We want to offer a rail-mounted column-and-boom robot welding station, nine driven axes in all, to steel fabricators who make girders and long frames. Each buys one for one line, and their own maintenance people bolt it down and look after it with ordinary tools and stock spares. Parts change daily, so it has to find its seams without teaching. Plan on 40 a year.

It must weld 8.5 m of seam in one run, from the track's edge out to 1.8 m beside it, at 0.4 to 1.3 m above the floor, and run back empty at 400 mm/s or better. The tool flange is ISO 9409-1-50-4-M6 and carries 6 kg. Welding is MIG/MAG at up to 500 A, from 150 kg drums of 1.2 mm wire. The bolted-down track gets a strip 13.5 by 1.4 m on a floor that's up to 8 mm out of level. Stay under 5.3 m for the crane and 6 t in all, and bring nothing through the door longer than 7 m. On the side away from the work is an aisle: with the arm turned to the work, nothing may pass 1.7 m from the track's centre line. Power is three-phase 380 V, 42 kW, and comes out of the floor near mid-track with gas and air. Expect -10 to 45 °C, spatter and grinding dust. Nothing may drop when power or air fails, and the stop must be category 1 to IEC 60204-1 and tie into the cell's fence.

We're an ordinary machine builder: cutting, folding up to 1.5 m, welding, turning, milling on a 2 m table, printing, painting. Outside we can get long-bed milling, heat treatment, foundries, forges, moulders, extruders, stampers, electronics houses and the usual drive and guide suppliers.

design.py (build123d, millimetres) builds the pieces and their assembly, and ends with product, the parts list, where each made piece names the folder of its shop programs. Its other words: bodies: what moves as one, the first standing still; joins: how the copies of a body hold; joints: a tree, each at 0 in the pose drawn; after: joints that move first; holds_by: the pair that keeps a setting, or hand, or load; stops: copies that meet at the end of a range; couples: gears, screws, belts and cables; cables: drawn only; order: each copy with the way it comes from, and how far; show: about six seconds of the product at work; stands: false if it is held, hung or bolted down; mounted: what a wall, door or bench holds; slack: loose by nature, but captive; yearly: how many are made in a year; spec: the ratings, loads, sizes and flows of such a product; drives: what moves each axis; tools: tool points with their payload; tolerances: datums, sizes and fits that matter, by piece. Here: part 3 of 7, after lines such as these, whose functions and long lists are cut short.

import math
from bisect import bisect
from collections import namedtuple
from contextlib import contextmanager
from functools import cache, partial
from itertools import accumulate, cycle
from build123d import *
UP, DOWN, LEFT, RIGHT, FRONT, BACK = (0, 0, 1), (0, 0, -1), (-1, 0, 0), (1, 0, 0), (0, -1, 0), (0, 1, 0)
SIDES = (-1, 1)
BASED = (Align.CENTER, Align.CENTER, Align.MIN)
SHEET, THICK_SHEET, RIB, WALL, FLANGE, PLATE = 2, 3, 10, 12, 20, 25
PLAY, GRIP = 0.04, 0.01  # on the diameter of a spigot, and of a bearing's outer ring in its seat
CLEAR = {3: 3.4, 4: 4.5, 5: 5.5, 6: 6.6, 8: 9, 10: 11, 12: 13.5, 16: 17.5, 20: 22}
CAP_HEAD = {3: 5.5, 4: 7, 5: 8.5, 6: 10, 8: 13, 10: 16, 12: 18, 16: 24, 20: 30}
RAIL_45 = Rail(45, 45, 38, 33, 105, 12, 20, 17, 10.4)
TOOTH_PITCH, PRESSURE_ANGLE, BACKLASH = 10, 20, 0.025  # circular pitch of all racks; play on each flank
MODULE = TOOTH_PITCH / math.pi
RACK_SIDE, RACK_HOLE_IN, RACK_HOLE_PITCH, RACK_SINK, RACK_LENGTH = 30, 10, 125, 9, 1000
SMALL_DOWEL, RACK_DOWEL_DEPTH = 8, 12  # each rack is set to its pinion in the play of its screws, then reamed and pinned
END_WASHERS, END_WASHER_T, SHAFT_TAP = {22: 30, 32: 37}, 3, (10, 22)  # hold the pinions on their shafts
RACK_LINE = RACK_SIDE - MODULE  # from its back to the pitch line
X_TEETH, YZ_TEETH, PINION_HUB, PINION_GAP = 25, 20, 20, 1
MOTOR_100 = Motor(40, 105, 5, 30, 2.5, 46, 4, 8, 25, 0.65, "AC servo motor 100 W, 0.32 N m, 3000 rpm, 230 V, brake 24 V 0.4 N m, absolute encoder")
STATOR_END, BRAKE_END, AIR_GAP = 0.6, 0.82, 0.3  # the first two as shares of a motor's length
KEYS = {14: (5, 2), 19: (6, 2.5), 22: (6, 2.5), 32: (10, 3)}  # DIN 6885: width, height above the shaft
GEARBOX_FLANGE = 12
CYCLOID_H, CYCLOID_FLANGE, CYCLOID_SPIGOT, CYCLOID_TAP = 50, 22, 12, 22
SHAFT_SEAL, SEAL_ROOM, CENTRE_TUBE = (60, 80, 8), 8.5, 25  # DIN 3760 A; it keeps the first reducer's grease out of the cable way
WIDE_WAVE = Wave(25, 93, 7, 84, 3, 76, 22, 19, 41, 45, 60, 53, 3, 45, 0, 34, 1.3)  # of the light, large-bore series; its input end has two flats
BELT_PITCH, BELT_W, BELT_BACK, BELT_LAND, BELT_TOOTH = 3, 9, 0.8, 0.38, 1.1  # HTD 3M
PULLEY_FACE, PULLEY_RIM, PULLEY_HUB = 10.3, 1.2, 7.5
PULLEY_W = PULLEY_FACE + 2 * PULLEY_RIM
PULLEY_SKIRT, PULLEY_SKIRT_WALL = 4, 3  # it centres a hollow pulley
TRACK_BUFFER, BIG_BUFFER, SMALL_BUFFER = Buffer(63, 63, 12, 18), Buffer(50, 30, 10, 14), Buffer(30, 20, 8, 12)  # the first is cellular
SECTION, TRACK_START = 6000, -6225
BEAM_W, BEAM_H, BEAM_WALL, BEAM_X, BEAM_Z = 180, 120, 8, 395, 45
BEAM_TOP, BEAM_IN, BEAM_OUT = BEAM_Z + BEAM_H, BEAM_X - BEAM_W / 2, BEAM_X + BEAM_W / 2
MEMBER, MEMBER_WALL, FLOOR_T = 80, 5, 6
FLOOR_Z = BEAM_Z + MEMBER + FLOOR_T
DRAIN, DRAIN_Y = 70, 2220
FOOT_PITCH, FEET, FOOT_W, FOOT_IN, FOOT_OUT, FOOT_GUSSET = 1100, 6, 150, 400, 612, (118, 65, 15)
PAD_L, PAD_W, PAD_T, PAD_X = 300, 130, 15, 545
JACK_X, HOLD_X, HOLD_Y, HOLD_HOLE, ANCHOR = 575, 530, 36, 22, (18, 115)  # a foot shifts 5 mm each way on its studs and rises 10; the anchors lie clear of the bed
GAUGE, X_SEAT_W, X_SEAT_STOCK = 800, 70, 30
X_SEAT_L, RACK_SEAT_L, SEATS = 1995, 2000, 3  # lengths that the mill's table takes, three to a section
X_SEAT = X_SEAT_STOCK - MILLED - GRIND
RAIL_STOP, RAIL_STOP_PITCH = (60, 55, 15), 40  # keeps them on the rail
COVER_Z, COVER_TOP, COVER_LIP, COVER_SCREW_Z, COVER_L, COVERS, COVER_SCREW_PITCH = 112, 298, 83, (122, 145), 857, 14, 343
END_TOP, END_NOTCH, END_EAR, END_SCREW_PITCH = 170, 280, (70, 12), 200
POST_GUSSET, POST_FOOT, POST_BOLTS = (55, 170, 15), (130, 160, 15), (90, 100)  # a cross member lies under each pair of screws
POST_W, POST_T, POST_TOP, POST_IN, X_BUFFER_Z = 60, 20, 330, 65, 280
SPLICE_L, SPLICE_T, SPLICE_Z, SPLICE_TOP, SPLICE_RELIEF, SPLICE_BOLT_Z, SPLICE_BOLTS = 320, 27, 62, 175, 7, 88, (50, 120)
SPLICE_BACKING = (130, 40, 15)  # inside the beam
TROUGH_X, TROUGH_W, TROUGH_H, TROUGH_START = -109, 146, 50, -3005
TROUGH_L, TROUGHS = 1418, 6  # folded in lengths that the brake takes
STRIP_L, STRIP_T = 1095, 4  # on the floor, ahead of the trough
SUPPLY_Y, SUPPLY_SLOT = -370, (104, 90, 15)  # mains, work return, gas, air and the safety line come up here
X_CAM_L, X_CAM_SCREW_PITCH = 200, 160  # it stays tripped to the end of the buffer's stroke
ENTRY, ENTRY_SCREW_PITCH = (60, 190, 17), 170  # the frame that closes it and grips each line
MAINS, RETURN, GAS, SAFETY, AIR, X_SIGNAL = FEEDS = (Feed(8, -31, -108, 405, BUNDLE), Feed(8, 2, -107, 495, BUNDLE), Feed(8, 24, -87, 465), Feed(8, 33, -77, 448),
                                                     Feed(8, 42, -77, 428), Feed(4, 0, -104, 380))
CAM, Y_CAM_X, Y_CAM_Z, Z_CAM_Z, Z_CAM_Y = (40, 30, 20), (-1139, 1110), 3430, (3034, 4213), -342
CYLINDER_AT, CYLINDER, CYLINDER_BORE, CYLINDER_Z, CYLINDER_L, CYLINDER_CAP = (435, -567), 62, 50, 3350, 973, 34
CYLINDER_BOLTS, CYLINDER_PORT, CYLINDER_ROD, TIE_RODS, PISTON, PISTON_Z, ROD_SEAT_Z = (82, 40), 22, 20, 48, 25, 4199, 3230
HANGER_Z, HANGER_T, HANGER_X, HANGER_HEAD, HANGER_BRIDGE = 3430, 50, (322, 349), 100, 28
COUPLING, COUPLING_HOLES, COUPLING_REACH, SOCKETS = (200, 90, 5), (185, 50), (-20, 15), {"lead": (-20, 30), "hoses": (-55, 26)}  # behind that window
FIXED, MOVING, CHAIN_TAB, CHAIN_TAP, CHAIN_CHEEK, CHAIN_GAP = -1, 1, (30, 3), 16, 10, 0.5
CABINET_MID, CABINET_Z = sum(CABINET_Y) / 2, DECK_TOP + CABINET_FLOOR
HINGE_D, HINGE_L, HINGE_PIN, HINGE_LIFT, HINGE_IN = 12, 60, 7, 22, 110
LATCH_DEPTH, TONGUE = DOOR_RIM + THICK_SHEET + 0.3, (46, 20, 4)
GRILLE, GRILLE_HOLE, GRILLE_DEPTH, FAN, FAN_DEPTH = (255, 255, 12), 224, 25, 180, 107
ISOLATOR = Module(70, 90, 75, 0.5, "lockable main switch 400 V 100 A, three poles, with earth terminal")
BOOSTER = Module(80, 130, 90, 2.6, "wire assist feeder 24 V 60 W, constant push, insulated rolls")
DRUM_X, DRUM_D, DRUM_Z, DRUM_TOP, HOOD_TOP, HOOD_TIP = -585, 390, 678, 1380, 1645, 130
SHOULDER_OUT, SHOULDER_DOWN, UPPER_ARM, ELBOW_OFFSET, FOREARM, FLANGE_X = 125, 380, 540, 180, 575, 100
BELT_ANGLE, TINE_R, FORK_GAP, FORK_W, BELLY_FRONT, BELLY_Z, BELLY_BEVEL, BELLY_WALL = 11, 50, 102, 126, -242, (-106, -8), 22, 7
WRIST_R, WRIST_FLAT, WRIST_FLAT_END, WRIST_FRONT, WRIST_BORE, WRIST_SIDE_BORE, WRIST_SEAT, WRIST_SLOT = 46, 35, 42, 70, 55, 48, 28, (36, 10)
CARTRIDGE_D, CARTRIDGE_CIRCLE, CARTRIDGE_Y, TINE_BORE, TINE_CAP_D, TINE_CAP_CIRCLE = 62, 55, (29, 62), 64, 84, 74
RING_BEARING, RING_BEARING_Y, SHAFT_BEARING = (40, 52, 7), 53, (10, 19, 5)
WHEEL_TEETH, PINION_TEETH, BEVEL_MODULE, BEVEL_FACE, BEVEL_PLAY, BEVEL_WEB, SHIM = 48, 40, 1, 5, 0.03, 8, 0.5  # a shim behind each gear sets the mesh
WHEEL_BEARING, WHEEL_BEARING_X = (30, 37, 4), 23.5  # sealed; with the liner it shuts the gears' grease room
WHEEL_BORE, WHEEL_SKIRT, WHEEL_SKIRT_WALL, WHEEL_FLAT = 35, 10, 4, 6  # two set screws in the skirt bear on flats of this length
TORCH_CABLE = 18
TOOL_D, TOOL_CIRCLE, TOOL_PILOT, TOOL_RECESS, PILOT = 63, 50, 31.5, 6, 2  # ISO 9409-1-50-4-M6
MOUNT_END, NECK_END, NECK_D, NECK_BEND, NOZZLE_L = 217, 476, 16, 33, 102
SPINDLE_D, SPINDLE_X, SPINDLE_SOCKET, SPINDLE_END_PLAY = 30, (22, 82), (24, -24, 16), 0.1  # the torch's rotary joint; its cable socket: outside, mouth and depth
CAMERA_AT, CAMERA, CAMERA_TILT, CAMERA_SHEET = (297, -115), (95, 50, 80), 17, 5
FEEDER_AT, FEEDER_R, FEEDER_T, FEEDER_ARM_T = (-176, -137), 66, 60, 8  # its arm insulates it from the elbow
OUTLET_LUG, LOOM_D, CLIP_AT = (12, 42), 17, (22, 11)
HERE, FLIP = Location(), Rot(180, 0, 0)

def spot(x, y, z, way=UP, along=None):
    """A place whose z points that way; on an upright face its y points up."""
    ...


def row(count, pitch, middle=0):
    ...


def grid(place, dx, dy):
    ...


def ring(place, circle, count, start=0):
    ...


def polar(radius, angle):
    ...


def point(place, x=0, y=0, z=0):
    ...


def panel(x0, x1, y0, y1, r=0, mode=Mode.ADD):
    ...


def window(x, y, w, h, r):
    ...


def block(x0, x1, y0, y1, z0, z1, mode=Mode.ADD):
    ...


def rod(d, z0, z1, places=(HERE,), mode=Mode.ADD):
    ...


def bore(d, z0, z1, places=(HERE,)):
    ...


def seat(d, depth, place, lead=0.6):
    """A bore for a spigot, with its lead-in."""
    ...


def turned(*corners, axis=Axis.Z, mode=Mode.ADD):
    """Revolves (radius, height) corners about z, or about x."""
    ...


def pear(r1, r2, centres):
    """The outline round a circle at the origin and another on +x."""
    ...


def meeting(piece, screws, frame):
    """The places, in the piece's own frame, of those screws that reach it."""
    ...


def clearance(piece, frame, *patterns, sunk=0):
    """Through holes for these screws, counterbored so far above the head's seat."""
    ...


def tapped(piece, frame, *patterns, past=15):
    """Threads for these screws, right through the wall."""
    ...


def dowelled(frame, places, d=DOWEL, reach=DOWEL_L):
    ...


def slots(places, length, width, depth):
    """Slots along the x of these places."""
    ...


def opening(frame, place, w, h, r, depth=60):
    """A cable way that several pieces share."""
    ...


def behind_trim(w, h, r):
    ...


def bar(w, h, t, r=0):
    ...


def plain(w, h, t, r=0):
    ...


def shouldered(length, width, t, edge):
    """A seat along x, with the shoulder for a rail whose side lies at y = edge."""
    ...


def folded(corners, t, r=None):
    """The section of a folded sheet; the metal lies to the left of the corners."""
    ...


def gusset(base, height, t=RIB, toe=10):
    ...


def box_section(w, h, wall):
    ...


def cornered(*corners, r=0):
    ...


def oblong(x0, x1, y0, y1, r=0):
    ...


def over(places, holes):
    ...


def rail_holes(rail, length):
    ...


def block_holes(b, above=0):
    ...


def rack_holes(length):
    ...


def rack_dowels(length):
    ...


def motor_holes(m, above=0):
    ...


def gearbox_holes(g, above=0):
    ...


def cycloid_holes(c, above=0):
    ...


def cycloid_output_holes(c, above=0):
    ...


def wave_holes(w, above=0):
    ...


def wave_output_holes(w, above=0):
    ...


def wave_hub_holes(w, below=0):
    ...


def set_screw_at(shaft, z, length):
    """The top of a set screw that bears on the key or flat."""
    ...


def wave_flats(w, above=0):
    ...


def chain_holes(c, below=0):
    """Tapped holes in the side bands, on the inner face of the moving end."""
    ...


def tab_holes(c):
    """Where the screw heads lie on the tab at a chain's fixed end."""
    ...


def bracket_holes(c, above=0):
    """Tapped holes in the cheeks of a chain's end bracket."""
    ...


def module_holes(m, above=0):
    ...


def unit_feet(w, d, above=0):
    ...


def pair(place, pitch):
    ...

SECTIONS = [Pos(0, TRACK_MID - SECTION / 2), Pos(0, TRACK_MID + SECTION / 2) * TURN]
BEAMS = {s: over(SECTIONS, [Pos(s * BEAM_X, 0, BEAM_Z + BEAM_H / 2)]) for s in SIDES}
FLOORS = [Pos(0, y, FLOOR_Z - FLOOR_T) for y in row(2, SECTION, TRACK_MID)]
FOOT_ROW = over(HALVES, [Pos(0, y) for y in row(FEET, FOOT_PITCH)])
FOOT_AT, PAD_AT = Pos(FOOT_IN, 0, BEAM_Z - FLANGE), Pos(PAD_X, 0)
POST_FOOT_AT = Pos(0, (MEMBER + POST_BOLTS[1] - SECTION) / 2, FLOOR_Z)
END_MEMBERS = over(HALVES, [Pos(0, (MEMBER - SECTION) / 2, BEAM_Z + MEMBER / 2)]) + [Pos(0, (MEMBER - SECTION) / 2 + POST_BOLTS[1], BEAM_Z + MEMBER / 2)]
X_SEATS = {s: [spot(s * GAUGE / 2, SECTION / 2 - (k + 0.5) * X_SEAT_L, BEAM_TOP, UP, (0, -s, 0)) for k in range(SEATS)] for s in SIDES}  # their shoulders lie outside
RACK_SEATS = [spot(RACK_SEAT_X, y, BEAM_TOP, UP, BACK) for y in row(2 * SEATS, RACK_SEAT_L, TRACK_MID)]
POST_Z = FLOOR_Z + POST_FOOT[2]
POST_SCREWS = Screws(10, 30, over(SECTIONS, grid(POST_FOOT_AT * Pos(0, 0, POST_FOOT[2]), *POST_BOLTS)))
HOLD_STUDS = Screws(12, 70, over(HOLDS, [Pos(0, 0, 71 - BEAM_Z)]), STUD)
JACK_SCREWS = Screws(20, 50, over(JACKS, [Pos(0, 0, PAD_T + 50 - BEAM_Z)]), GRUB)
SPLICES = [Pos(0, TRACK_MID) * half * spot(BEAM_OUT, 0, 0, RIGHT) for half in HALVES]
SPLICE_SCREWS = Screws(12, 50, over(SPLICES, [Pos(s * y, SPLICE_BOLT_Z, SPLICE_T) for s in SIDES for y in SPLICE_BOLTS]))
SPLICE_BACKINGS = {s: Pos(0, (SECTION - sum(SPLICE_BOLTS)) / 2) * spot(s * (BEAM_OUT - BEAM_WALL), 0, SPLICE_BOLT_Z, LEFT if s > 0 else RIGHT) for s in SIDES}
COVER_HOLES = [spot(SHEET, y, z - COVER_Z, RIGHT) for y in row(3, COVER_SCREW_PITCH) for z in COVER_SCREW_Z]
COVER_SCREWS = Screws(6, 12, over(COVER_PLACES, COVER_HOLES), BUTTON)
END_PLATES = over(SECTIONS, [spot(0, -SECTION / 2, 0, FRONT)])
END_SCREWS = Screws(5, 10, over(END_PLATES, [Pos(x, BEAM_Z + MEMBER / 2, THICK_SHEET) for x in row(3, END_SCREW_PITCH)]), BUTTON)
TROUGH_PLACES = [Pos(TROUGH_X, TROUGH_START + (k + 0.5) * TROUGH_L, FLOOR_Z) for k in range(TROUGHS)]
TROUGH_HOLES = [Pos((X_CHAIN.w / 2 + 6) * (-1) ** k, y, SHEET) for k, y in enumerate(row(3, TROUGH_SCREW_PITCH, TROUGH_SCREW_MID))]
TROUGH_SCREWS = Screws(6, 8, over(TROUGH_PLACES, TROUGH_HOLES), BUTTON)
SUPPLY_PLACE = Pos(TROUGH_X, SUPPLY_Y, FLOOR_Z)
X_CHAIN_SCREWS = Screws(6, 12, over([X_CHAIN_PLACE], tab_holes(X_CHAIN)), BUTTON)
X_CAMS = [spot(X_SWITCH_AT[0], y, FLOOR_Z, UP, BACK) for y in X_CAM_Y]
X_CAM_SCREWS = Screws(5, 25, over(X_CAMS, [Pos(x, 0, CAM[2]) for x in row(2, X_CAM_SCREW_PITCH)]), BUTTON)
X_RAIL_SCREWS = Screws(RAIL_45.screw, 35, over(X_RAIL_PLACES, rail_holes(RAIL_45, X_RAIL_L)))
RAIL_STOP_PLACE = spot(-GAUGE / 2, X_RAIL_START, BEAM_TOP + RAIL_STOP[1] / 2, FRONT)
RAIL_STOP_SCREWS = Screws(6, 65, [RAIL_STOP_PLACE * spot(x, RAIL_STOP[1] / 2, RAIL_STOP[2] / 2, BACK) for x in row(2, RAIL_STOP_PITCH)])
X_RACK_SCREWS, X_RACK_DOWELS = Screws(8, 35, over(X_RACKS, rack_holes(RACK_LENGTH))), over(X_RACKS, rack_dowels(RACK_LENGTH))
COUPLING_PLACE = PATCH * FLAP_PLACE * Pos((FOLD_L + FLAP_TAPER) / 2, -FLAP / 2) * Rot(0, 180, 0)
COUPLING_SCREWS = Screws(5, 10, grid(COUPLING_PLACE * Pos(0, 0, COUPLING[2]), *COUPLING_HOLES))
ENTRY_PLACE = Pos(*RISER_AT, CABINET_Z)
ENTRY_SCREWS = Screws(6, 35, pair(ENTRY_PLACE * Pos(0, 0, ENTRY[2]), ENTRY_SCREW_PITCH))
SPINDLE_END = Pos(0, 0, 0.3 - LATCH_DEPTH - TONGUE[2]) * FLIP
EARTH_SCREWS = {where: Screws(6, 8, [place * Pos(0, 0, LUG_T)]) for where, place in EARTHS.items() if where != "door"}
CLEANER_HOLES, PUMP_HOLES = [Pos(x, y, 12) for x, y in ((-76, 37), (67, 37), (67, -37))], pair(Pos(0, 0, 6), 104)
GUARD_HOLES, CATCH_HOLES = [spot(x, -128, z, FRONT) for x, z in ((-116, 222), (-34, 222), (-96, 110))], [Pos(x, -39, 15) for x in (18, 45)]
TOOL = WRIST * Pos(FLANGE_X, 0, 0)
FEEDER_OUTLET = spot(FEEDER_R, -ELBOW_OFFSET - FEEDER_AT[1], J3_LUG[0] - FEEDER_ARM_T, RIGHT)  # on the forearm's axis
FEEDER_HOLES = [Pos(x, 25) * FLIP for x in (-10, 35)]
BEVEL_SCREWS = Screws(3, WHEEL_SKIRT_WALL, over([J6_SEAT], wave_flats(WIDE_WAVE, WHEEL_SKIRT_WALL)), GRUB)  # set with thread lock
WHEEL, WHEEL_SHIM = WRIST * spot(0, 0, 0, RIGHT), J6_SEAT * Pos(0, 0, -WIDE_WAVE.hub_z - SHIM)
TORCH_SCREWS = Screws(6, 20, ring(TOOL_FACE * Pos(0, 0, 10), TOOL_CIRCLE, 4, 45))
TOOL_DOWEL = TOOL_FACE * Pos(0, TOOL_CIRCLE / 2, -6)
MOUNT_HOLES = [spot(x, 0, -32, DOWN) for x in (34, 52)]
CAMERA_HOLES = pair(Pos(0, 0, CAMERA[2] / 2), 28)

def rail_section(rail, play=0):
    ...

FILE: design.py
def make_rail(rail, length):
    with BuildPart() as bar:
        extrude(rail_section(rail), amount=length / 2, both=True)
        bore(CLEAR[rail.screw], -rail.h, 0, rail_holes(rail, length))
        bore(rail.head, 0, rail.sink, rail_holes(rail, length))
    return bar.part


def make_block(b):
    with BuildPart() as runner:
        block(-b.steel / 2, b.steel / 2, -b.body / 2, b.body / 2, b.gap, b.h)
        block(-b.steel / 2, b.steel / 2, -b.w / 2, b.w / 2, b.h - b.flange, b.h)
        block(-b.length / 2, b.length / 2, 1 - b.body / 2, b.body / 2 - 1, b.gap, b.h - 2)  # end caps and wipers
        extrude(rail_section(b.rail, 0.15), amount=b.length, both=True, mode=Mode.SUBTRACT)
        bore(b.screw, -b.deep, 0, block_holes(b))
    return runner.part


def make_rack(length):
    """Along x with its back on y = 0; a tooth gap lies at each end."""
    lean, root = math.tan(math.radians(PRESSURE_ANGLE)), RACK_LINE - 1.25 * MODULE
    foot, tip = TOOTH_PITCH / 4 + 1.25 * MODULE * lean, TOOTH_PITCH / 4 - MODULE * lean
    teeth = [(x + dx, y) for x in row(length // TOOTH_PITCH, TOOTH_PITCH)[::-1] for dx, y in ((foot, root), (tip, RACK_SIDE), (-tip, RACK_SIDE), (-foot, root))]
    with BuildPart() as rack:
        with BuildSketch():
            Polygon((-length / 2, 0), (length / 2, 0), (length / 2, root), *teeth, (-length / 2, root), align=None)
        extrude(amount=RACK_SIDE)
        bore(CLEAR[8], -RACK_SIDE, 0, rack_holes(length))
        bore(CAP_HEAD[8] + 1, 0, RACK_SINK, rack_holes(length))
        dowelled(HERE, rack_dowels(length), SMALL_DOWEL, 2 * RACK_SIDE)
    return rack.part


def keyed(d, z0, z1, mode=Mode.ADD, key=None):
    """A shaft or bore with its parallel key toward +x; an 8 mm one has a flat there."""
    with BuildSketch(Plane.XY.offset(z0)) as outline:
        Circle(d / 2)
        if d not in KEYS and mode == Mode.ADD:
            panel(d / 2 - 0.5, d, -d, d, mode=Mode.SUBTRACT)
    extrude(outline.sketch, amount=z1 - z0, mode=mode)
    if d in KEYS:
        block(0, d / 2 + KEYS[d][1], -KEYS[d][0] / 2, KEYS[d][0] / 2, *(key or (z0, z1)), mode)


def make_pinion(teeth, shaft, recess):
    """Teeth from z = 0, with a recess for the end washer, and the hub above them; a tooth points along +x."""
    pitch_r, angle = teeth * MODULE / 2, math.radians(PRESSURE_ANGLE)
    base, root, tip = pitch_r * math.cos(angle), pitch_r - 1.25 * MODULE, pitch_r + MODULE
    flank = [base + (tip - base) * (k / 5) ** 2 for k in range(6)]

    def half(r):
        roll = math.acos(min(base / r, 1))
        return math.degrees((TOOTH_PITCH / 4 - BACKLASH) / pitch_r + math.tan(angle) - angle - math.tan(roll) + roll)

    with BuildPart() as pinion:
        with BuildSketch():
            with BuildLine():
                for a in [k * 360 / teeth for k in range(teeth)]:
                    for s in SIDES:
                        Line(polar(root, a + s * half(base)), polar(base, a + s * half(base)))
                        Spline(*[polar(r, a + s * half(r)) for r in flank])
                    Line(polar(tip, a - half(tip)), polar(tip, a + half(tip)))
                    Line(polar(root, a + half(base)), polar(root, a + 360 / teeth - half(base)))
            make_face()
        extrude(amount=RACK_SIDE)
        rod(shaft + 22, RACK_SIDE, RACK_SIDE + PINION_HUB)
        keyed(shaft, 0, RACK_SIDE + PINION_HUB, Mode.SUBTRACT)
        bore(END_WASHERS[shaft] + 2, 0, recess)
        bore(6, -8, 2, [set_screw_at(shaft, RACK_SIDE + PINION_HUB / 2, 8)])
    return pinion.part


def motor_outline(m, shrink=0):
    """A square with its corners cut back for the flange screws."""
    with BuildSketch() as outline:
        Rectangle(m.frame - shrink, m.frame - shrink)
        Rectangle(*[m.circle - CAP_HEAD[m.screw] - 2 - shrink] * 2, rotation=45, mode=Mode.INTERSECT)
        fillet(outline.vertices(), m.frame / 12)
    return outline.sketch


def plug_height(m):
    return m.frame / 2 + (2 if m is MOTOR_100 else m.frame / 7)


def make_motor_stator(m):
    """The flange lies on z = 0, the shaft points down and the plugs along +x."""
    end = STATOR_END * m.length
    with BuildPart() as stator:
        with BuildSketch():
            RectangleRounded(m.frame, m.frame, m.frame / 14)
        extrude(amount=m.flange)
        extrude(motor_outline(m), amount=end)
        turned((0, -m.step), (m.spigot / 2 - 0.5, -m.step), ((m.spigot - PLAY) / 2, 0.5 - m.step), ((m.spigot - PLAY) / 2, 0), (0, 0))
        block(0, plug_height(m), -m.frame / 7, m.frame / 7, end - m.frame / 3, end)  # power and brake socket
        bore(0.55 * m.frame + 2 * AIR_GAP, m.flange + 4, end - 4)
        bore(m.shaft + 0.2, -m.step, end)
        bore(CLEAR[m.screw], 0, m.flange, motor_holes(m))
    return stator.part


def make_motor_brake(m):
    start, end = STATOR_END * m.length, BRAKE_END * m.length
    with BuildPart() as brake:
        extrude(Pos(0, 0, start) * motor_outline(m), amount=end - start)
        bore(0.7 * m.frame + 1, start + 3, start + 6)
        bore(m.shaft + 0.2, start, end)
    return brake.part


def make_motor_encoder(m):
    start = BRAKE_END * m.length
    with BuildPart() as encoder:
        extrude(Pos(0, 0, start) * motor_outline(m, m.frame / 10), amount=m.length - start)
        chamfer(encoder.faces().sort_by(Axis.Z)[-1].edges(), m.frame / 20)
        block(0, plug_height(m), -m.frame / 10, m.frame / 10, start + 2, start + 2 + m.frame / 8)  # signal socket
        bore(0.5 * m.frame + 2, start, start + 7)
    return encoder.part


def make_motor_rotor(m):
    brake, encoder = STATOR_END * m.length, BRAKE_END * m.length
    with BuildPart() as rotor:
        keyed(m.shaft, -m.reach, -m.step - 2, key=(2 - m.reach, -m.step - 6))
        rod(m.shaft, -m.step - 2, encoder + 4)
        rod(0.55 * m.frame, m.flange + 4 + AIR_GAP, brake - 4 - AIR_GAP)  # magnets
        rod(0.7 * m.frame, brake + 3.2, brake + 5.8)  # brake disc
        rod(0.5 * m.frame, encoder + 3, encoder + 5)  # code disc
    return rotor.part


def make_gearbox_housing(g, guard_holes):
    """The output face lies on z = 0 and the shaft points down; its corners are notched over the flange screws."""
    m, notch = g.motor, polar(g.circle / 2, 45)[0] - CAP_HEAD[g.screw] / 2 - 1.5
    with BuildPart() as housing:
        with BuildSketch():
            RectangleRounded(g.frame, g.frame, 10)
        extrude(amount=g.length)
        with BuildSketch(Plane.XY.offset(g.length - 30)):
            RectangleRounded(m.frame, m.frame, 8)
        extrude(amount=30)
        turned((0, -g.step), (g.spigot / 2 - 1, -g.step), ((g.spigot - PLAY) / 2, 1 - g.step), ((g.spigot - PLAY) / 2, 0), (0, 0))
        bore(g.shaft + 0.2, -g.step, 20)
        bore(0.75 * g.frame + 0.6, 20, g.length - m.reach - 4.7)  # ring gear
        bore(m.shaft + 18.6, 20, g.length)
        bore(m.spigot, g.length - m.step - 1, g.length)
        with Locations(*grid(Pos(0, 0, GEARBOX_FLANGE), 2 * notch + 30, 2 * notch + 30)):
            Box(30, 30, g.notch - GEARBOX_FLANGE, align=BASED, mode=Mode.SUBTRACT)
        bore(CLEAR[g.screw], 0, GEARBOX_FLANGE, gearbox_holes(g))
        bore(m.screw, -2 * m.screw, 0, motor_holes(m, g.length))
        bore(5, -10, 0, guard_holes)
    return housing.part


def make_gearbox_output(g):
    top = g.length - g.motor.reach - 5
    with BuildPart() as carrier:
        keyed(g.shaft, -g.reach, -g.step - 2, key=(2 - g.reach, -g.step - 6))
        rod(g.shaft, -g.step - 2, 21)
        rod(0.75 * g.frame, 20.3, top)  # planet carrier
        bore(20.6, 34, top)
        bore(SHAFT_TAP[0], -g.reach, SHAFT_TAP[1] - g.reach)
    return carrier.part


def make_gearbox_input(g):
    m = g.motor
    with BuildPart() as sun:
        rod(20, 34.3, g.length - m.reach)
        rod(m.shaft + 18, g.length - m.reach - 4.7, g.length - m.step - 6)
        keyed(m.shaft, g.length - m.reach, g.length, Mode.SUBTRACT)
    return sun.part


def make_cycloid_case(c):
    """The flange seats on z = 0, with the spigot and its O-ring groove below; the output looks up."""
    r, inner, low = (c.body - PLAY) / 2, c.out / 2 + 0.3, -CYCLOID_SPIGOT
    with BuildPart() as case:
        turned((inner, low), (r - 1, low), (r, low + 1), (r, -8), (r - 1.55, -8), (r - 1.55, -5), (r, -5), (r, 0), (c.od / 2, 0), (c.od / 2, CYCLOID_FLANGE), (r, CYCLOID_FLANGE),
               (r, CYCLOID_H - 5), (r - 1, CYCLOID_H - 4), (inner, CYCLOID_H - 4), (inner, 26), (inner - 6, 26), (inner - 6, 18), (inner, 18))
        if c.offset:
            bore(2 * c.offset + c.gear + 1, low, 16)
        bore(CLEAR[c.screw], 0, CYCLOID_FLANGE, cycloid_holes(c))
    return case.part


def make_cycloid_output(c):
    r, low = (c.out - PLAY) / 2, 2 - CYCLOID_SPIGOT
    below = SHAFT_SEAL[0] / 2 + 5 if c.offset else r  # the hollow unit's centre gear turns on it
    with BuildPart() as output:
        turned((0, low), (below, low), (below, 16), (r - 0.1, 16), (r - 0.1, 17.7), (r - 6, 17.7), (r - 6, 26.3), (r, 26.3), (r, CYCLOID_H - 0.8), (r - 0.8, CYCLOID_H), (0, CYCLOID_H))
        if c.offset:
            tube = SHAFT_SEAL[0] / 2
            turned((0, -CENTRE_TUBE), (tube - 1, -CENTRE_TUBE), (tube, 3 - CENTRE_TUBE), (tube, low), (below + 4, low), (below + 4, low + 2), (0, low + 2))
            bore(c.bore, -CENTRE_TUBE, CYCLOID_H)
        else:
            bore(c.gear + 0.6, low, 30.3)
        bore(c.out_screw, -CYCLOID_TAP, 0, cycloid_output_holes(c))
    return output.part


def make_centre_gear(c):
    """Takes the drive from the motor beside a hollow unit to its crankshafts."""
    with BuildPart() as gear:
        rod(2 * c.offset - c.gear - 0.6, 2 - CYCLOID_SPIGOT, 15.7)
        bore(SHAFT_SEAL[0] + 10.2, -CYCLOID_SPIGOT, CYCLOID_H)
        bore(SHAFT_SEAL[0] + 19, -CYCLOID_SPIGOT, 4.2 - CYCLOID_SPIGOT)  # for the collar that keeps it
    return gear.part


def make_cycloid_input(c, wall):
    """The input gear on the shaft of a motor that sits so far below the seat."""
    with BuildPart() as gear:
        rod(c.gear, c.motor.step + 6 - wall, 15.7 if c.offset else 30)
        keyed(c.motor.shaft, -wall, c.motor.reach - wall, Mode.SUBTRACT)
    return gear.part


def make_wave_housing(w, threaded=False):
    """The flange seats on z = 0; the output looks up and the hollow input shaft down."""
    r = (w.body - PLAY) / 2
    with BuildPart() as housing:
        turned((w.shaft / 2 + 0.3, -w.depth), (r - 0.8, -w.depth), (r, 0.8 - w.depth), (r, 0), (w.od / 2, 0), (w.od / 2, w.flange), (r, w.flange), (r, w.out_z - 3),
               (w.out / 2 + 0.3, w.out_z - 3), (w.out / 2 + 0.3, 2), (w.shaft / 2 + 0.3, 2))
        bore(w.screw if threaded else CLEAR[w.screw], 0, w.flange, wave_holes(w))
    return housing.part


def make_wave_output(w):
    r = (w.out - PLAY) / 2
    with BuildPart() as output:
        turned((w.shaft / 2 + 0.3, 2.3), (r, 2.3), (r, w.out_z - 0.5), (r - 0.5, w.out_z), (w.shaft / 2 + 0.3, w.out_z))
        bore(w.out_screw, -2.5 * w.out_screw, 0, wave_output_holes(w))
    return output.part


def make_wave_input(w):
    with BuildPart() as shaft:
        turned((w.bore / 2, -w.hub_z), ((w.hub - PLAY) / 2, -w.hub_z), ((w.hub - PLAY) / 2, -w.depth - 0.3), (w.shaft / 2, -w.depth - 0.3), (w.shaft / 2, w.out_z - 1), (w.bore / 2, w.out_z - 1))
        if w.hub_circle:
            bore(3, -5, 0, wave_hub_holes(w))
        else:
            with Locations(*wave_flats(w)):
                Box(w.hub / 2, WHEEL_FLAT, 1, align=BASED, mode=Mode.SUBTRACT)
    return shaft.part


def pulley_radius(teeth):
    return teeth * BELT_PITCH / (2 * math.pi)


def toothed_rim(teeth, z):
    r = pulley_radius(teeth) - BELT_LAND
    with BuildSketch(Plane.XY.offset(z)) as rim:
        Circle(r)
        with PolarLocations(r - 0.3, teeth):
            Circle(1, mode=Mode.SUBTRACT)
    extrude(rim.sketch, amount=PULLEY_W)
    rod(2 * r + 4.5, 0, PULLEY_RIM, [Pos(0, 0, z), Pos(0, 0, z + PULLEY_W - PULLEY_RIM)])


def make_pulley(teeth, shaft):
    with BuildPart() as pulley:
        rod(shaft + 8 + 4 * (shaft in KEYS), 0, PULLEY_HUB)
        toothed_rim(teeth, PULLEY_HUB)
        keyed(shaft, 0, PULLEY_HUB + PULLEY_W, Mode.SUBTRACT)
        bore(3, -4, 2, [set_screw_at(shaft, PULLEY_HUB / 2, 4)])
    return pulley.part


def make_hollow_pulley(teeth, w):
    """Finish-bored for the input shaft of a strain wave unit, with a skirt over its hub; in that unit's frame."""
    skirt, mouth = w.hub / 2 + PULLEY_SKIRT_WALL, PULLEY_SKIRT - w.hub_z
    with BuildPart() as pulley:
        toothed_rim(teeth, -w.hub_z - PULLEY_W)
        turned((w.hub / 2, -w.hub_z), (skirt, -w.hub_z), (skirt, mouth), (w.hub / 2 + 0.3, mouth), (w.hub / 2, mouth - 0.3))
        bore(w.bore, -w.hub_z - PULLEY_W, -w.hub_z)
        bore(CLEAR[3], -20, 20, wave_hub_holes(w))
        bore(w.hub_circle + 6.5, -w.hub_z - PULLEY_W, -w.hub_z - BEVEL_WEB)
    return pulley.part


def make_belt(b):
    """Round the large pulley at the origin and the small one on +x; the teeth are drawn on the free runs."""
    r1, r2 = pulley_radius(b.large) - BELT_LAND, pulley_radius(b.small) - BELT_LAND
    lean = math.degrees(math.acos((r1 - r2) / b.centres))
    run = b.centres * math.sin(math.radians(lean))
    teeth = [(r1 - dr, -along - ds) for along in row(int(run / BELT_PITCH) - 5, BELT_PITCH, run / 2) for dr, ds in ((0, -0.9), (BELT_TOOTH, -0.5), (BELT_TOOTH, 0.5), (0, 0.9))]
    line = [Vector(p).rotate(Axis.Z, lean) for p in [(r1, 0), *teeth, (r1, -run)]]
    other = [Vector(p.X, -p.Y) for p in line]
    with BuildPart() as belt:
        with BuildSketch():
            with BuildLine():
                Polyline(*line)
                ThreePointArc(line[-1], (b.centres + r2, 0), other[-1])
                Polyline(*other[::-1])
                ThreePointArc(other[0], (-r1, 0), line[0])
            make_face()
        inside = extrude(amount=BELT_W, both=True, mode=Mode.PRIVATE)
        extrude(pear(r1 + BELT_LAND + BELT_BACK, r2 + BELT_LAND + BELT_BACK, b.centres), amount=BELT_W / 2, both=True)
        add(inside, mode=Mode.SUBTRACT)
    return belt.part


def bevel_rim(teeth, mate):
    """The corners of a bevel gear's blank, from under the toe over the tips to under the heel, about z from the cones' apex."""
    cone, toe = math.atan2(teeth, mate), 1 - 2 * BEVEL_FACE / (BEVEL_MODULE * math.hypot(teeth, mate))
    return [(share * BEVEL_MODULE * (teeth / 2 + high * math.cos(cone)), share * BEVEL_MODULE * (mate / 2 - high * math.sin(cone))) for share, high in ((toe, -1.6), (toe, 1), (1, 1), (1, -1.6))]


def bevel_gaps(teeth, mate, start):
    """Cuts the tooth gaps; each is the involute of its back cone, and shrinks toward the apex."""
    cone, angle, heel = math.atan2(teeth, mate), math.radians(PRESSURE_ANGLE), Vector(teeth, 0, mate) * BEVEL_MODULE / 2
    r, flank = heel.X / math.cos(cone), []
    for at in (r + high * BEVEL_MODULE for high in (-1.25, -0.4, 0.4, 1.3)):
        roll = math.acos(min(r * math.cos(angle) / at, 1))
        flank.append(Vector(polar(at, math.degrees((math.pi * BEVEL_MODULE / 4 + BEVEL_PLAY) / r + math.tan(roll) - roll - math.tan(angle) + angle))) - Vector(r, 0))
    outline = [(p.X, p.Y) for p in flank] + [(p.X, -p.Y) for p in flank[::-1]]
    sections = [Plane(heel * share, x_dir=(math.cos(cone), 0, -math.sin(cone)), z_dir=heel) * cornered(*[(x * share, y * share) for x, y in outline]) for share in (0.75, 1.1)]
    gap = loft(sections, ruled=True, mode=Mode.PRIVATE)
    with Locations(*ring(HERE, 0, teeth, start)):
        add(gap, mode=Mode.SUBTRACT)


def make_bevel_wheel():
    """About z from the cones' apex; its skirt centres it on the last reducer's input shaft."""
    rim, hub, shoulder = bevel_rim(WHEEL_TEETH, PINION_TEETH), WRIST_FRONT - WIDE_WAVE.hub_z, WHEEL_BEARING_X + WHEEL_BEARING[2]
    race, skirt, outside = (WHEEL_BEARING[1] - GRIP) / 2, WIDE_WAVE.hub / 2, WIDE_WAVE.hub / 2 + WHEEL_SKIRT_WALL
    with BuildPart() as wheel:
        turned((race, rim[0][1]), *rim, (race + 3, shoulder), (outside, hub - SHIM), (outside, hub + WHEEL_SKIRT), (skirt + 0.3, hub + WHEEL_SKIRT), (skirt, hub + WHEEL_SKIRT - 0.3),
               (skirt, hub - SHIM), (WHEEL_BORE / 2, hub - SHIM), (WHEEL_BORE / 2, shoulder), (race, shoulder))
        bevel_gaps(WHEEL_TEETH, PINION_TEETH, 0)
        bore(BEVEL_SCREWS.d, -BEVEL_SCREWS.length, 2, over([WHEEL.inverse()], BEVEL_SCREWS.places))
    return wheel.part


def make_bevel_pinion():
    """In one with its shaft, about z from the cones' apex; a tooth points along +x."""
    rim, journal = bevel_rim(PINION_TEETH, WHEEL_TEETH), SHAFT_BEARING[0] / 2
    with BuildPart() as pinion:
        turned((0, rim[0][1]), *rim, (6.3, CARTRIDGE_Y[0] - 2), (6.3, CARTRIDGE_Y[0]), (journal, CARTRIDGE_Y[0]), (journal, CARTRIDGE_Y[1] - 0.5), (0, CARTRIDGE_Y[1] - 0.5))
        bevel_gaps(PINION_TEETH, WHEEL_TEETH, 180 / PINION_TEETH)
        keyed(MOTOR_100.shaft, CARTRIDGE_Y[1] - 0.5, FORK_W / 2 + MOTOR_100.reach)
    return pinion.part


def make_chain(c):
    def band(half):
        with BuildSketch() as outline:
            with BuildLine():
                Polyline((0, c.radius + half), (-c.moving, c.radius + half), (-c.moving, c.radius - half), (0, c.radius - half))
                ThreePointArc((0, c.radius - half), (c.radius - half, 0), (0, half - c.radius))
                Polyline((0, half - c.radius), (-c.fixed, half - c.radius), (-c.fixed, -c.radius - half), (0, -c.radius - half))
                ThreePointArc((0, -c.radius - half), (c.radius + half, 0), (0, c.radius + half))
            make_face()
        return outline.sketch

    with BuildPart() as chain:
        extrude(band(c.h / 2), amount=c.w / 2, both=True)
        extrude(band(c.h / 2 - 2.5), amount=c.w / 2 - c.band, both=True, mode=Mode.SUBTRACT)
        if c.link:  # seams between the links
            runs = [Pos(-k * c.link, s * c.radius) * Rot(0, 0, 90) for s, length in ((1, c.moving), (-1, c.fixed)) for k in range(1, int((length - 30) / c.link) + 1)]
            links = round(math.pi * c.radius / c.link)
            bow = [Rot(0, 0, 180 * k / links - 90) * Pos(c.radius, 0) for k in range(1, links)]
            with Locations(*[place * Pos(0, 0, s * c.w / 2) for place in runs + bow for s in SIDES]):
                Box(c.h + 2, 2, 2, mode=Mode.SUBTRACT)
            with Locations(*[place * Pos(s * c.h / 2, 0) for place in runs + bow for s in SIDES]):
                Box(1.6, 2, c.w + 2, mode=Mode.SUBTRACT)
        if c.end == MOVING:
            block(-c.fixed - CHAIN_TAB[0], -c.fixed, -c.radius - c.h / 2, CHAIN_TAB[1] - c.radius - c.h / 2, -c.w / 2, c.w / 2)
            bore(CLEAR[6], -CHAIN_TAB[1], 0, tab_holes(c))
        else:
            bore(6, -CHAIN_TAP, 0, chain_holes(c))
    return chain.part


def make_chain_bracket(c):
    """The U that holds a chain's last link, in the chain's frame."""
    x, inner, w = -(c.moving if c.end == MOVING else c.fixed), c.radius - c.h / 2, c.w / 2 + CHAIN_GAP
    with BuildPart() as bracket:
        block(x, x + CHAIN_TAB[0], *sorted((c.end * inner, c.end * (inner + c.h + c.rise))), -w - CHAIN_CHEEK, w + CHAIN_CHEEK)
        block(x, x + CHAIN_TAB[0], *sorted((c.end * inner, c.end * (inner + c.h + CHAIN_GAP))), -w, w, Mode.SUBTRACT)
        bore(6, -CHAIN_TAP, 0, bracket_holes(c))
    return bracket.part


def make_cylinder_body():
    """Tie-rod air cylinder, size SC50, with a flange clamped on its tie rods; its front cap lies on z = 0 and the rod points down."""
    held = HANGER_Z - CYLINDER_Z
    with BuildPart() as cylinder:
        with BuildSketch(Plane.XY.offset(held)):
            RectangleRounded(HANGER_HEAD, CYLINDER, 5)
        extrude(amount=-RIB)
        rod(CYLINDER_BORE + 5, 0, CYLINDER_L)
        with BuildSketch(Plane.XY, Plane.XY.offset(CYLINDER_L - CYLINDER_CAP)):
            RectangleRounded(CYLINDER, CYLINDER, 8)
        extrude(amount=CYLINDER_CAP)
        rod(6, 0, CYLINDER_L + 2, grid(HERE, TIE_RODS, TIE_RODS))
        rod(38, -15, 0)
        bore(CYLINDER_BORE, CYLINDER_CAP, CYLINDER_L - CYLINDER_CAP)
        bore(CYLINDER_ROD + 0.2, -20, CYLINDER_CAP)
        bore(8, -16, 0, [spot(0, -CYLINDER / 2, z, FRONT) for z in (CYLINDER_PORT, CYLINDER_L - 7)])  # air under the piston, and the vent
        bore(6, CYLINDER_PORT, CYLINDER_L - 7, [Pos(0, -18)])
        bore(CLEAR[8], held - RIB, held, grid(HERE, *CYLINDER_BOLTS))
    return cylinder.part


def make_cylinder_rod():
    """Its shoulder lies on z = 0."""
    top = PISTON_Z - ROD_SEAT_Z
    with BuildPart() as piston:
        rod(16, -45, 0)
        rod(32, 0, 14)
        rod(CYLINDER_ROD, 0, top)
        rod(CYLINDER_BORE - 0.2, top, top + PISTON)
    return piston.part


def make_switch(w, h, d, pitch):
    """An inductive limit switch that two screws hold on z = 0; a cam trips it from 10 mm away or less."""
    with BuildPart() as switch:
        with BuildSketch():
            panel(15 - w, 15, -h / 2, h / 2, 4)
        extrude(amount=d)
        bore(CLEAR[5], 0, d, pair(HERE, pitch))
        bore(CAP_HEAD[5] + 1, 10, d, pair(HERE, pitch))
    return switch.part


def make_module(m):
    """Switchgear that stands on z = 0 on two ears, with terminals in front and cooling slots at the side."""
    with BuildPart() as unit:
        block(-m.w / 2, m.w / 2, -m.h / 2, m.h / 2, 0, m.d - 10)
        block(-12, 12, -m.h / 2 - 14, m.h / 2 + 14, 0, 2)
        with Locations(*[(0, s * (m.h / 2 - 16), m.d - 10) for s in SIDES]):
            Box(m.w - 12, 20, 10, align=BASED)
        with Locations(*[(m.w / 2, y, (m.d - 10) / 2) for y in row(4, m.h / 6)]):
            Box(4, 6, m.d / 2, mode=Mode.SUBTRACT)
        bore(CLEAR[5], 0, 2, module_holes(m))
    return unit.part


def make_junction_box(m):
    with BuildPart() as box:
        bar(m.w, m.h, m.d, 6)
        chamfer(box.faces().sort_by(Axis.Z)[-1].edges(), 2)
        block(-12, 12, -m.h / 2 - 14, m.h / 2 + 14, 0, 2)
        bore(CLEAR[5], 0, 2, module_holes(m))
    return box.part


def make_booster():
    """The wire passes through it along z."""
    with BuildPart() as booster:
        add(make_junction_box(BOOSTER))
        bore(4, 0, BOOSTER.d)
    return booster.part


def make_coupling():
    """An insulating bulkhead with the welding lead's socket and the hoses' quick coupling; its flange lies on z = 0."""
    with BuildPart() as coupling:
        bar(*COUPLING, 6)
        for x, d in SOCKETS.values():
            rod(d - 2, *COUPLING_REACH, [Pos(x, 0)])
        clearance(coupling, COUPLING_PLACE, COUPLING_SCREWS)
    return coupling.part


def make_unit(w, d, h):
    """A cased unit that stands on four lugs, with a grille toward -y."""
    with BuildPart() as unit:
        block(-w / 2, w / 2, -d / 2, d / 2, 0, h)
        fillet(unit.edges().filter_by(Axis.Y).group_by(Axis.Z)[-1], 8)
        with Locations(*unit_feet(w, d - 4)):
            Box(24, 24, 3, align=BASED)
        with Locations(*[(0, -d / 2, z) for z in row(12, h / 14, h / 2)]):
            Box(w - 20, 6, 7, mode=Mode.SUBTRACT)
        bore(CLEAR[6], 0, 3, unit_feet(w, d))
    return unit.part


def make_standoff(across, d, length, stud):
    """Hexagon spacer with a thread in its top and a stud below."""
    with BuildPart() as post:
        with BuildSketch():
            RegularPolygon(across / 2, 6, major_radius=False)
        extrude(amount=length)
        rod(d, -stud, 0)
        bore(d, length - min(2 * d, length - 1), length)
    return post.part


def make_panel_control(head, height, depth):
    """A button or switch for a 22 mm hole in a panel whose face is z = 0."""
    with BuildPart() as control:
        turned((0, -depth), (11, -depth), (11, 0), (15, 0), (15, height / 2), (head / 2, height / 2), (head / 2, height - 5), (head / 2 - 6, height), (0, height))
    return control.part

def make_grille(fan):
    """A louvred filter, with or without a fan behind it; its frame lies on z = 0, and four catches snap behind the wall. Its mat is left out."""
    box = GRILLE_HOLE / 2
    with BuildPart() as grille:
        bar(*GRILLE, 8)
        block(-box, box, -box, box, -GRILLE_DEPTH, 0)
        block(3 - box, box - 3, 3 - box, box - 3, 3 - GRILLE_DEPTH, 0, Mode.SUBTRACT)
        with Locations(*ring(Pos(0, 0, -SHEET - 1), GRILLE_HOLE, 4)):
            Box(1.2, box, 2)
        with Locations(*[(0, y) for y in row(17, 12)]):
            Box(GRILLE_HOLE - 20, 8, 2 * GRILLE[2] + 2, mode=Mode.SUBTRACT)
        bore(FAN - 6, -GRILLE_DEPTH, -1)
        if fan:
            with BuildSketch(Plane.XY.offset(-GRILLE_DEPTH)):
                Circle(FAN / 2)
                Circle(FAN / 2 - 3, mode=Mode.SUBTRACT)
                Circle(FAN / 5)
                with PolarLocations(FAN / 3, 7):
                    Rectangle(FAN / 3 - 3, 8)
            extrude(amount=GRILLE_DEPTH - FAN_DEPTH)
    return grille.part


def make_cable_entry():
    with BuildPart() as frame:
        bar(*ENTRY, 6)
        for feed in FEEDS:
            at = ENTRY_PLACE.inverse() * Pos(feed.x, feed.y, CABINET_Z)
            opening(HERE, at, *feed.bundle, feed.d / 2) if feed.bundle else bore(feed.d, 0, ENTRY[2], [at])
        clearance(frame, ENTRY_PLACE, ENTRY_SCREWS)
    return frame.part


def make_isolator_body():
    """The contacts behind the panel; they screw onto the handle's neck."""
    with BuildPart() as body:
        with BuildSketch(Plane.XY.offset(-SHEET)):
            RectangleRounded(ISOLATOR.w, ISOLATOR.h, 4)
        extrude(amount=-ISOLATOR.d)
        bore(22, -32, 0)
    return body.part


def make_latch_housing():
    with BuildPart() as housing:
        turned((6.1, 0.1 - LATCH_DEPTH), (11, 0.1 - LATCH_DEPTH), (11, 0), (14, 0), (14, 2), (6.1, 2))
    return housing.part


def make_handle():
    """The lever with its key cylinder and its spindle, which ends in a square for the tongue."""
    with BuildPart() as handle:
        with BuildSketch(Plane.XY.offset(2.1)):
            panel(-14, 14, -92, 22, 6)
        extrude(amount=7)
        rod(16, 9, 11)
        block(-1, 1, -4, 4, 5, 11, Mode.SUBTRACT)  # keyhole
        rod(12, -LATCH_DEPTH, 3)
        block(-4, 4, -4, 4, point(SPINDLE_END)[2], 0)
        bore(6, -14, 0, [SPINDLE_END])
    return handle.part


def make_tongue():
    """Turns behind the keeper."""
    reach, w, t = TONGUE
    with BuildPart() as tongue:
        with BuildSketch(Plane.XY.offset(-LATCH_DEPTH)):
            panel(-reach, w / 2, -w / 2, w / 2, 6)
            Rectangle(8.1, 8.1, mode=Mode.SUBTRACT)
        extrude(amount=-t)
    return tongue.part


def make_hinge(side):
    """The lower half (-1) with the pin and the flag for the frame, or the upper half with the flag for the door."""
    r, end = HINGE_D / 2, side * HINGE_L / 2
    with BuildPart() as hinge:
        rod(HINGE_D, *sorted((0, end)))
        fillet(hinge.edges().filter_by(GeomType.CIRCLE).sort_by(lambda edge: side * edge.center().Z)[-1], 4)
        block(-r, 3 - r, *sorted((-side * 2, -side * 16)), *sorted((side * 2, end - side * 5)))
        bore(HINGE_PIN + 0.2, 0, HINGE_LIFT + 1) if side > 0 else rod(HINGE_PIN, 0, HINGE_LIFT)
    return hinge.part


def make_eye_bolt():
    with BuildPart() as eye:
        rod(10, -17, 0)
        rod(25, 0, 6)
        with Locations(spot(0, 0, 23, FRONT)):
            Torus(17, 5)
    return eye.part


def make_drum():
    with BuildPart() as drum:
        r, h = DRUM_D / 2, DRUM_TOP - DRUM_Z
        turned((0, 4), (r, 4), (r, h), (r - 5, h), (r - 5, 12), (0, 12))
    return drum.part


def make_drum_chime():
    with BuildPart() as chime:
        r = DRUM_D / 2
        turned((0, 0), (r + 4, 0), (r + 4, 45), (r, 45), (r, 4), (0, 4))
    return chime.part


def make_wire_coil():
    with BuildPart() as coil:
        turned((110, 12), (DRUM_D / 2 - 5, 12), (DRUM_D / 2 - 5, 560), (110, 560))
    return coil.part


def make_drum_hood():
    with BuildPart() as hood:
        r, h = DRUM_D / 2, HOOD_TOP - DRUM_TOP
        turned((r - 7, -12), (r - 5.5, -12), (r - 5.5, 0), (r, 0), (HOOD_TIP / 2, h), (6, h), (6, h - 2), (HOOD_TIP / 2 - 1.5, h - 2), (r - 3.5, 2), (r - 7, 2))
    return hood.part


def make_cleaner_stand():
    """Nozzle reamer, clamp and wire cutter on their post."""
    spindle, clamp = [Pos(-38, 0)], [spot(-70, -8, 272, LEFT)]
    with BuildPart() as head:
        extrude(Plane.XZ * cornered((-74, 246), (-62, 232), (10, 232), (10, 315), (-52, 315), (-74, 296), r=8), amount=34, both=True)
        chamfer(head.faces().filter_by(Axis.Y).edges(), 7)
        with Locations(*clamp):
            Cone(27, 19, 42, align=BASED)  # clamp cylinder
        rod(30, 0, 64, clamp)
        rod(40, 54, 76, clamp)
        chamfer(head.faces().sort_by(Axis.X)[0].edges(), 6)
        rod(30, 0, 7, [spot(-32, -34, 274, FRONT)])  # pivot of the jaw
        rod(12, 0, 22, [spot(-132, -8, 272, FRONT), spot(-54, -20, 250, FRONT)])  # air fittings
    with BuildPart() as stand:
        extrude(oblong(-85, 75, -45, 45, 6), amount=12)
        extrude(oblong(-8, 56, -30, 32, 10), amount=310)
        fillet(stand.faces().sort_by(Axis.Z)[-1].edges(), 8)
        extrude(Plane.XZ * oblong(-30, 30, 28, 168, 10), amount=40, mode=Mode.SUBTRACT)  # room for the valves
        add(head.part)
        rod(62, 12, 150, spindle)  # air motor
        rod(40, 150, 180, spindle)
        rod(14, 180, 232, spindle)  # reamer
        block(-124, 0, -38, -28, 100, 230)  # carries the wire cutter and its guard
        rod(10, -92, -2, GUARD_HOLES)
        with Locations(Pos(-30, 0, 280)):
            Cone(12, 17, 35, align=BASED, mode=Mode.SUBTRACT)  # the nozzle goes in here
        bore(CLEAR[6], -12, 0, CLEANER_HOLES)
        bore(4, -13, 0, GUARD_HOLES + CATCH_HOLES)
    return stand.part


def make_cleaner_guard():
    with BuildPart() as guard:
        block(-128, -4, -128, -38, 96, 236)
        fillet(guard.edges().filter_by(Axis.Z).group_by(Axis.Y)[0], 6)
        block(-126, -6, -126, -38, 96, 234, Mode.SUBTRACT)
        bore(CLEAR[4], -2, 0, GUARD_HOLES)
    return guard.part


def make_cleaner_tray():
    with BuildPart() as tray:
        for wall, mode in ((0, Mode.ADD), (2, Mode.SUBTRACT)):
            with BuildSketch(Plane.XY.offset(wall - 66)):
                panel(wall - 55, 55 - wall, wall - 125, -52 - wall, 6)
            with BuildSketch(Plane.XY.offset(12)):
                panel(wall - 82, 90 - wall, wall - 140, -52 - wall, 6)
            loft(mode=mode)
        block(10, 53, -55, -33, 12, 15)
        bore(CLEAR[4], -3, 0, CATCH_HOLES)
    return tray.part


def make_pump_body():
    with BuildPart() as pump:
        block(-42, 42, -62, 62, 0, 6)
        with BuildSketch():
            RectangleRounded(84, 84, 12)
        extrude(amount=215)
        bore(CLEAR[6], -6, 0, PUMP_HOLES)
    return pump.part


def make_pump_head():
    with BuildPart() as head:
        with BuildSketch(Plane.XY.offset(215)):
            RectangleRounded(84, 84, 8)
        extrude(amount=105)
        fillet(head.faces().sort_by(Axis.Z)[-1].edges(), 5)
    return head.part


def make_feeder():
    """Four-roll wire feeder with its gear motor; its back lies on z = 0, and the wire leaves along +x."""
    wire = -ELBOW_OFFSET - FEEDER_AT[1]
    with BuildPart() as feeder:
        rod(2 * FEEDER_R, 0, FEEDER_T)
        fillet(feeder.faces().sort_by(Axis.Z)[-1].edges(), 10)
        block(-FEEDER_R, FEEDER_R + 4, FEEDER_R - 8, FEEDER_R + 2, 0, FEEDER_T + 6)
        block(20, FEEDER_R + 4, 0, FEEDER_R, 0, FEEDER_T - 5)
        block(-40, FEEDER_R, wire - 18, wire + 18, -46, 5)  # feed rolls
        bore(6, -12, 0, FEEDER_HOLES)
        bore(16, -18, 0, [FEEDER_OUTLET])
        bore(6, -3 * FEEDER_R, 0, [FEEDER_OUTLET])
    return feeder.part


def make_feeder_outlet():
    with BuildPart() as outlet:
        turned((3, -14), (8, -14), (8, 0), (15, 0), (15, 43), (3, 43))
        rod(14, 10, OUTLET_LUG[1] + 9, [spot(0, 0, OUTLET_LUG[0], FRONT)])  # current lug
    return outlet.part


def make_outlet_housing():
    """Covers all the live brass; the torch cable and the welding lead plug into it."""
    socket = [spot(0, -OUTLET_LUG[1], OUTLET_LUG[0], RIGHT)]
    with BuildPart() as housing:
        rod(36, 0, 50)
        rod(22, 10, OUTLET_LUG[1] + 13, [spot(0, 0, OUTLET_LUG[0], FRONT)])
        rod(23, 0, 30, socket)
        add(make_feeder_outlet(), mode=Mode.SUBTRACT)
        bore(20, 0, 50)
        bore(19, 0, 30, socket)
    return housing.part


def make_torch_mount():
    """Rotary joint, collision sensor and insulated clamp, on ISO 9409-1-50-4-M6; about x from the flange."""
    end = MOUNT_END - FLANGE_X
    with BuildPart() as mount:
        turned((3, -4), ((TOOL_PILOT - PLAY) / 2, -4), ((TOOL_PILOT - PLAY) / 2, 0), (TOOL_D / 2, 0), (TOOL_D / 2, 10), (19, 10), (19, 18), (29, 20), (29, 62), (24, 68), (24, 88), (18, 92), (18, end),
               (NECK_D / 2, end), (NECK_D / 2, end - 30), (3, end - 30), axis=Axis.X)
        bore(SPINDLE_SOCKET[0], SPINDLE_SOCKET[1], SPINDLE_X[0], [spot(0, 0, 0, RIGHT)])
        bore(SPINDLE_D, SPINDLE_X[0] - SPINDLE_END_PLAY, SPINDLE_X[1] + SPINDLE_END_PLAY, [spot(0, 0, 0, RIGHT)])
        block(26, 60, -16, 16, -32, -20)
        bore(11, 0, 95, [TOOL.inverse() * place for place in TORCH_SCREWS.places])
        clearance(mount, TOOL, TORCH_SCREWS)
        slots([TOOL.inverse() * TOOL_DOWEL * Rot(0, 0, 90)], 7, 6, 13)  # the pilot centres it; the dowel only clocks it
        bore(5, -10, 0, MOUNT_HOLES)
    return mount.part


def make_spindle():
    """The half of the rotary joint that stays with the torch cable, about z from the flange."""
    d, mouth, depth = SPINDLE_SOCKET
    with BuildPart() as spindle:
        rod(SPINDLE_D - PLAY, *SPINDLE_X)
        rod(d - PLAY, mouth, SPINDLE_X[0])  # in an insulating jacket
        seat(TORCH_CABLE + 1, depth, Pos(0, 0, mouth) * FLIP)
        bore(6, mouth, SPINDLE_X[1])
    return spindle.part


def make_torch_neck():
    start, end = MOUNT_END - FLANGE_X - 30, NECK_END - FLANGE_X
    dx, dz = polar(NOZZLE_L - 60, NECK_BEND)
    with BuildPart() as neck:
        with BuildLine() as path:
            FilletPolyline((start, 0, 0), (end, 0, 0), (end + dx, 0, dz), radius=60)
        with BuildSketch(Plane.YZ.offset(start)):
            Circle(NECK_D / 2)
            Circle(3, mode=Mode.SUBTRACT)
        sweep(path=path.line)
    return neck.part


def make_torch_nozzle():
    with BuildPart() as nozzle:
        turned((0.7, -60), (10, -60), (10, -18), (8, 0), (6.5, 0), (8, -18), (8, -45), (3, -45), (3, -2), (0.7, -2), axis=Axis.X)  # gas nozzle and contact tip
    return nozzle.part


def make_camera():
    w, d, h = CAMERA
    with BuildPart() as camera:
        Box(w, d, h)
        fillet(camera.edges().filter_by(Axis.Y), 6)
        block(w / 2 - 10, w / 2 + 30, -d / 2, d / 2, h / 2 - 8, h / 2 - 4)  # spatter shield
        bore(24, -3, 0, [spot(w / 2, 0, z, RIGHT) for z in (-20, 12)])  # laser and lens
        bore(5, -10, 0, CAMERA_HOLES)
    return camera.part


# ======== Track ========
def make_beam(side):
    with BuildPart() as beam:
        extrude(Plane.XZ * box_section(BEAM_W, BEAM_H, BEAM_WALL), amount=SECTION / 2, both=True)
        tapped(beam, BEAMS[side][0], COVER_SCREWS, RAIL_STOP_SCREWS)
        clearance(beam, BEAMS[side][0], SPLICE_SCREWS)
    return beam.part


def make_member(end=False):
    with BuildPart() as member:
        extrude(Plane.YZ * box_section(MEMBER, MEMBER, MEMBER_WALL), amount=BEAM_IN, both=True)
        if end:
            tapped(member, SECTIONS[0] * END_MEMBERS[0], END_SCREWS, POST_SCREWS)
    return member.part


def make_floor_sheet(k):
    with BuildPart() as sheet:
        with BuildSketch():
            Rectangle(2 * BEAM_IN, SECTION)
            for s in SIDES:
                window(0, s * DRAIN_Y, DRAIN, DRAIN, 4)
        extrude(amount=FLOOR_T)
        tapped(sheet, FLOORS[k], TROUGH_SCREWS, X_CHAIN_SCREWS, X_CAM_SCREWS, POST_SCREWS, EARTH_SCREWS["track"])
        if k == 0:
            opening(FLOORS[k], SUPPLY_PLACE, *behind_trim(*SUPPLY_SLOT))
    return sheet.part


def make_x_seat():
    with BuildPart() as strip:
        shouldered(X_SEAT_L, X_SEAT_W, X_SEAT, RAIL_45.w / 2)
        tapped(strip, SECTIONS[0] * X_SEATS[1][0], X_RAIL_SCREWS)
    return strip.part


def make_rack_seat():
    with BuildPart() as strip:
        bar(RACK_SEAT_L, RACK_SIDE, X_SEAT)
        tapped(strip, RACK_SEATS[0], X_RACK_SCREWS)
        dowelled(RACK_SEATS[0], X_RACK_DOWELS, SMALL_DOWEL)
    return strip.part


def make_rail_stop():
    with BuildPart() as stop:
        bar(*RAIL_STOP)
        clearance(stop, RAIL_STOP_PLACE, RAIL_STOP_SCREWS)
    return stop.part


def make_foot():
    with BuildPart() as foot:
        with BuildSketch():
            panel(0, FOOT_OUT - FOOT_IN, -FOOT_W / 2, FOOT_W / 2, 8)
        extrude(amount=FLANGE)
        bore(HOLD_HOLE, 0, FLANGE, pair(Pos(HOLD_X - FOOT_IN, 0), 2 * HOLD_Y))
        tapped(foot, SECTIONS[0] * FOOT_ROW[0] * FOOT_AT, JACK_SCREWS)
    return foot.part


def make_foot_gusset():
    return gusset(*FOOT_GUSSET, toe=5)


def make_floor_plate():
    with BuildPart() as pad:
        bar(PAD_W, PAD_L, PAD_T, 20)
        bore(ANCHOR[0], 0, PAD_T, pair(HERE, 2 * ANCHOR[1]))
        tapped(pad, SECTIONS[0] * FOOT_ROW[0] * PAD_AT, HOLD_STUDS)
    return pad.part


def make_post():
    with BuildPart() as post:
        with BuildSketch():
            panel(-POST_W / 2, POST_W / 2, 0, POST_TOP - POST_Z)
            chamfer(vertices().group_by(Axis.Y)[-1], 10)
        extrude(amount=POST_T)
        bore(TRACK_BUFFER.thread, 0, POST_T, [Pos(0, X_BUFFER_Z - POST_Z)])
    return post.part


def make_post_gusset():
    return gusset(*POST_GUSSET)


def make_post_foot():
    with BuildPart() as foot:
        bar(*POST_FOOT, 10)
        clearance(foot, SECTIONS[0] * POST_FOOT_AT, POST_SCREWS)
    return foot.part


def make_track_cam():
    with BuildPart() as cam:
        bar(X_CAM_L, *CAM[1:])
        clearance(cam, X_CAMS[0], X_CAM_SCREWS)
    return cam.part


def make_floor_strip():
    return plain(TROUGH_W, STRIP_L, STRIP_T)


def make_splice():
    with BuildPart() as splice:
        with BuildSketch():
            panel(-SPLICE_L / 2, SPLICE_L / 2, SPLICE_Z, SPLICE_TOP)
        extrude(amount=SPLICE_T)
        block(-SPLICE_L, SPLICE_L, COVER_Z - 4, SPLICE_TOP, 0, SPLICE_RELIEF, Mode.SUBTRACT)  # clears the covers
        clearance(splice, SPLICES[0], SPLICE_SCREWS)
        bore(14, 0, SPLICE_T, meeting(splice, COVER_SCREWS, SPLICES[0]))
    return splice.part


def make_splice_backing():
    with BuildPart() as backing:
        bar(*SPLICE_BACKING)
        tapped(backing, SECTIONS[0] * SPLICE_BACKINGS[1], SPLICE_SCREWS)
    return backing.part


def make_rail_cover():
    height = COVER_TOP - COVER_Z
    with BuildPart() as cover:
        extrude(Plane.XZ * folded([(SHEET, 0), (SHEET, height), (SHEET - COVER_LIP, height)], SHEET), amount=(COVER_L - 1) / 2, both=True)
        bore(CLEAR[6] + 0.4, -SHEET, 0, COVER_HOLES)
    return cover.part


def make_end_plate():
    ear, top = END_NOTCH + END_EAR[0], END_TOP + END_EAR[1]
    half = [(BEAM_OUT + SHEET, BEAM_Z - 5), (BEAM_OUT + SHEET, END_TOP), (ear + END_EAR[1], END_TOP), (ear, top), (END_NOTCH + 8, top), (END_NOTCH - 8, FLOOR_Z)]
    with BuildPart() as plate:
        extrude(cornered(*half, *[(-x, z) for x, z in half[::-1]], r=10), amount=THICK_SHEET)
        clearance(plate, END_PLATES[0], END_SCREWS)
    return plate.part


def make_trough(fed=False):
    w = TROUGH_W / 2
    with BuildPart() as trough:
        extrude(Plane.XZ * folded([(-w, TROUGH_H), (-w, 0), (w, 0), (w, TROUGH_H)], SHEET), amount=TROUGH_L / 2, both=True)
        slots([hole * Rot(0, 0, 90) for hole in TROUGH_HOLES], 12, CLEAR[6], 5)
        if fed:
            opening(TROUGH_PLACES[1], SUPPLY_PLACE, *SUPPLY_SLOT)
        else:
            clearance(trough, TROUGH_PLACES[2], X_CHAIN_SCREWS)
    return trough.part


def make_glide_shelf():
    with BuildPart() as shelf:
        bar(TROUGH_W - 2 * SHEET, 2 * TROUGH_L, SHEET)
        bore(12, -SHEET, 0, over(pair(HERE, TROUGH_L), TROUGH_HOLES))
    return shelf.part
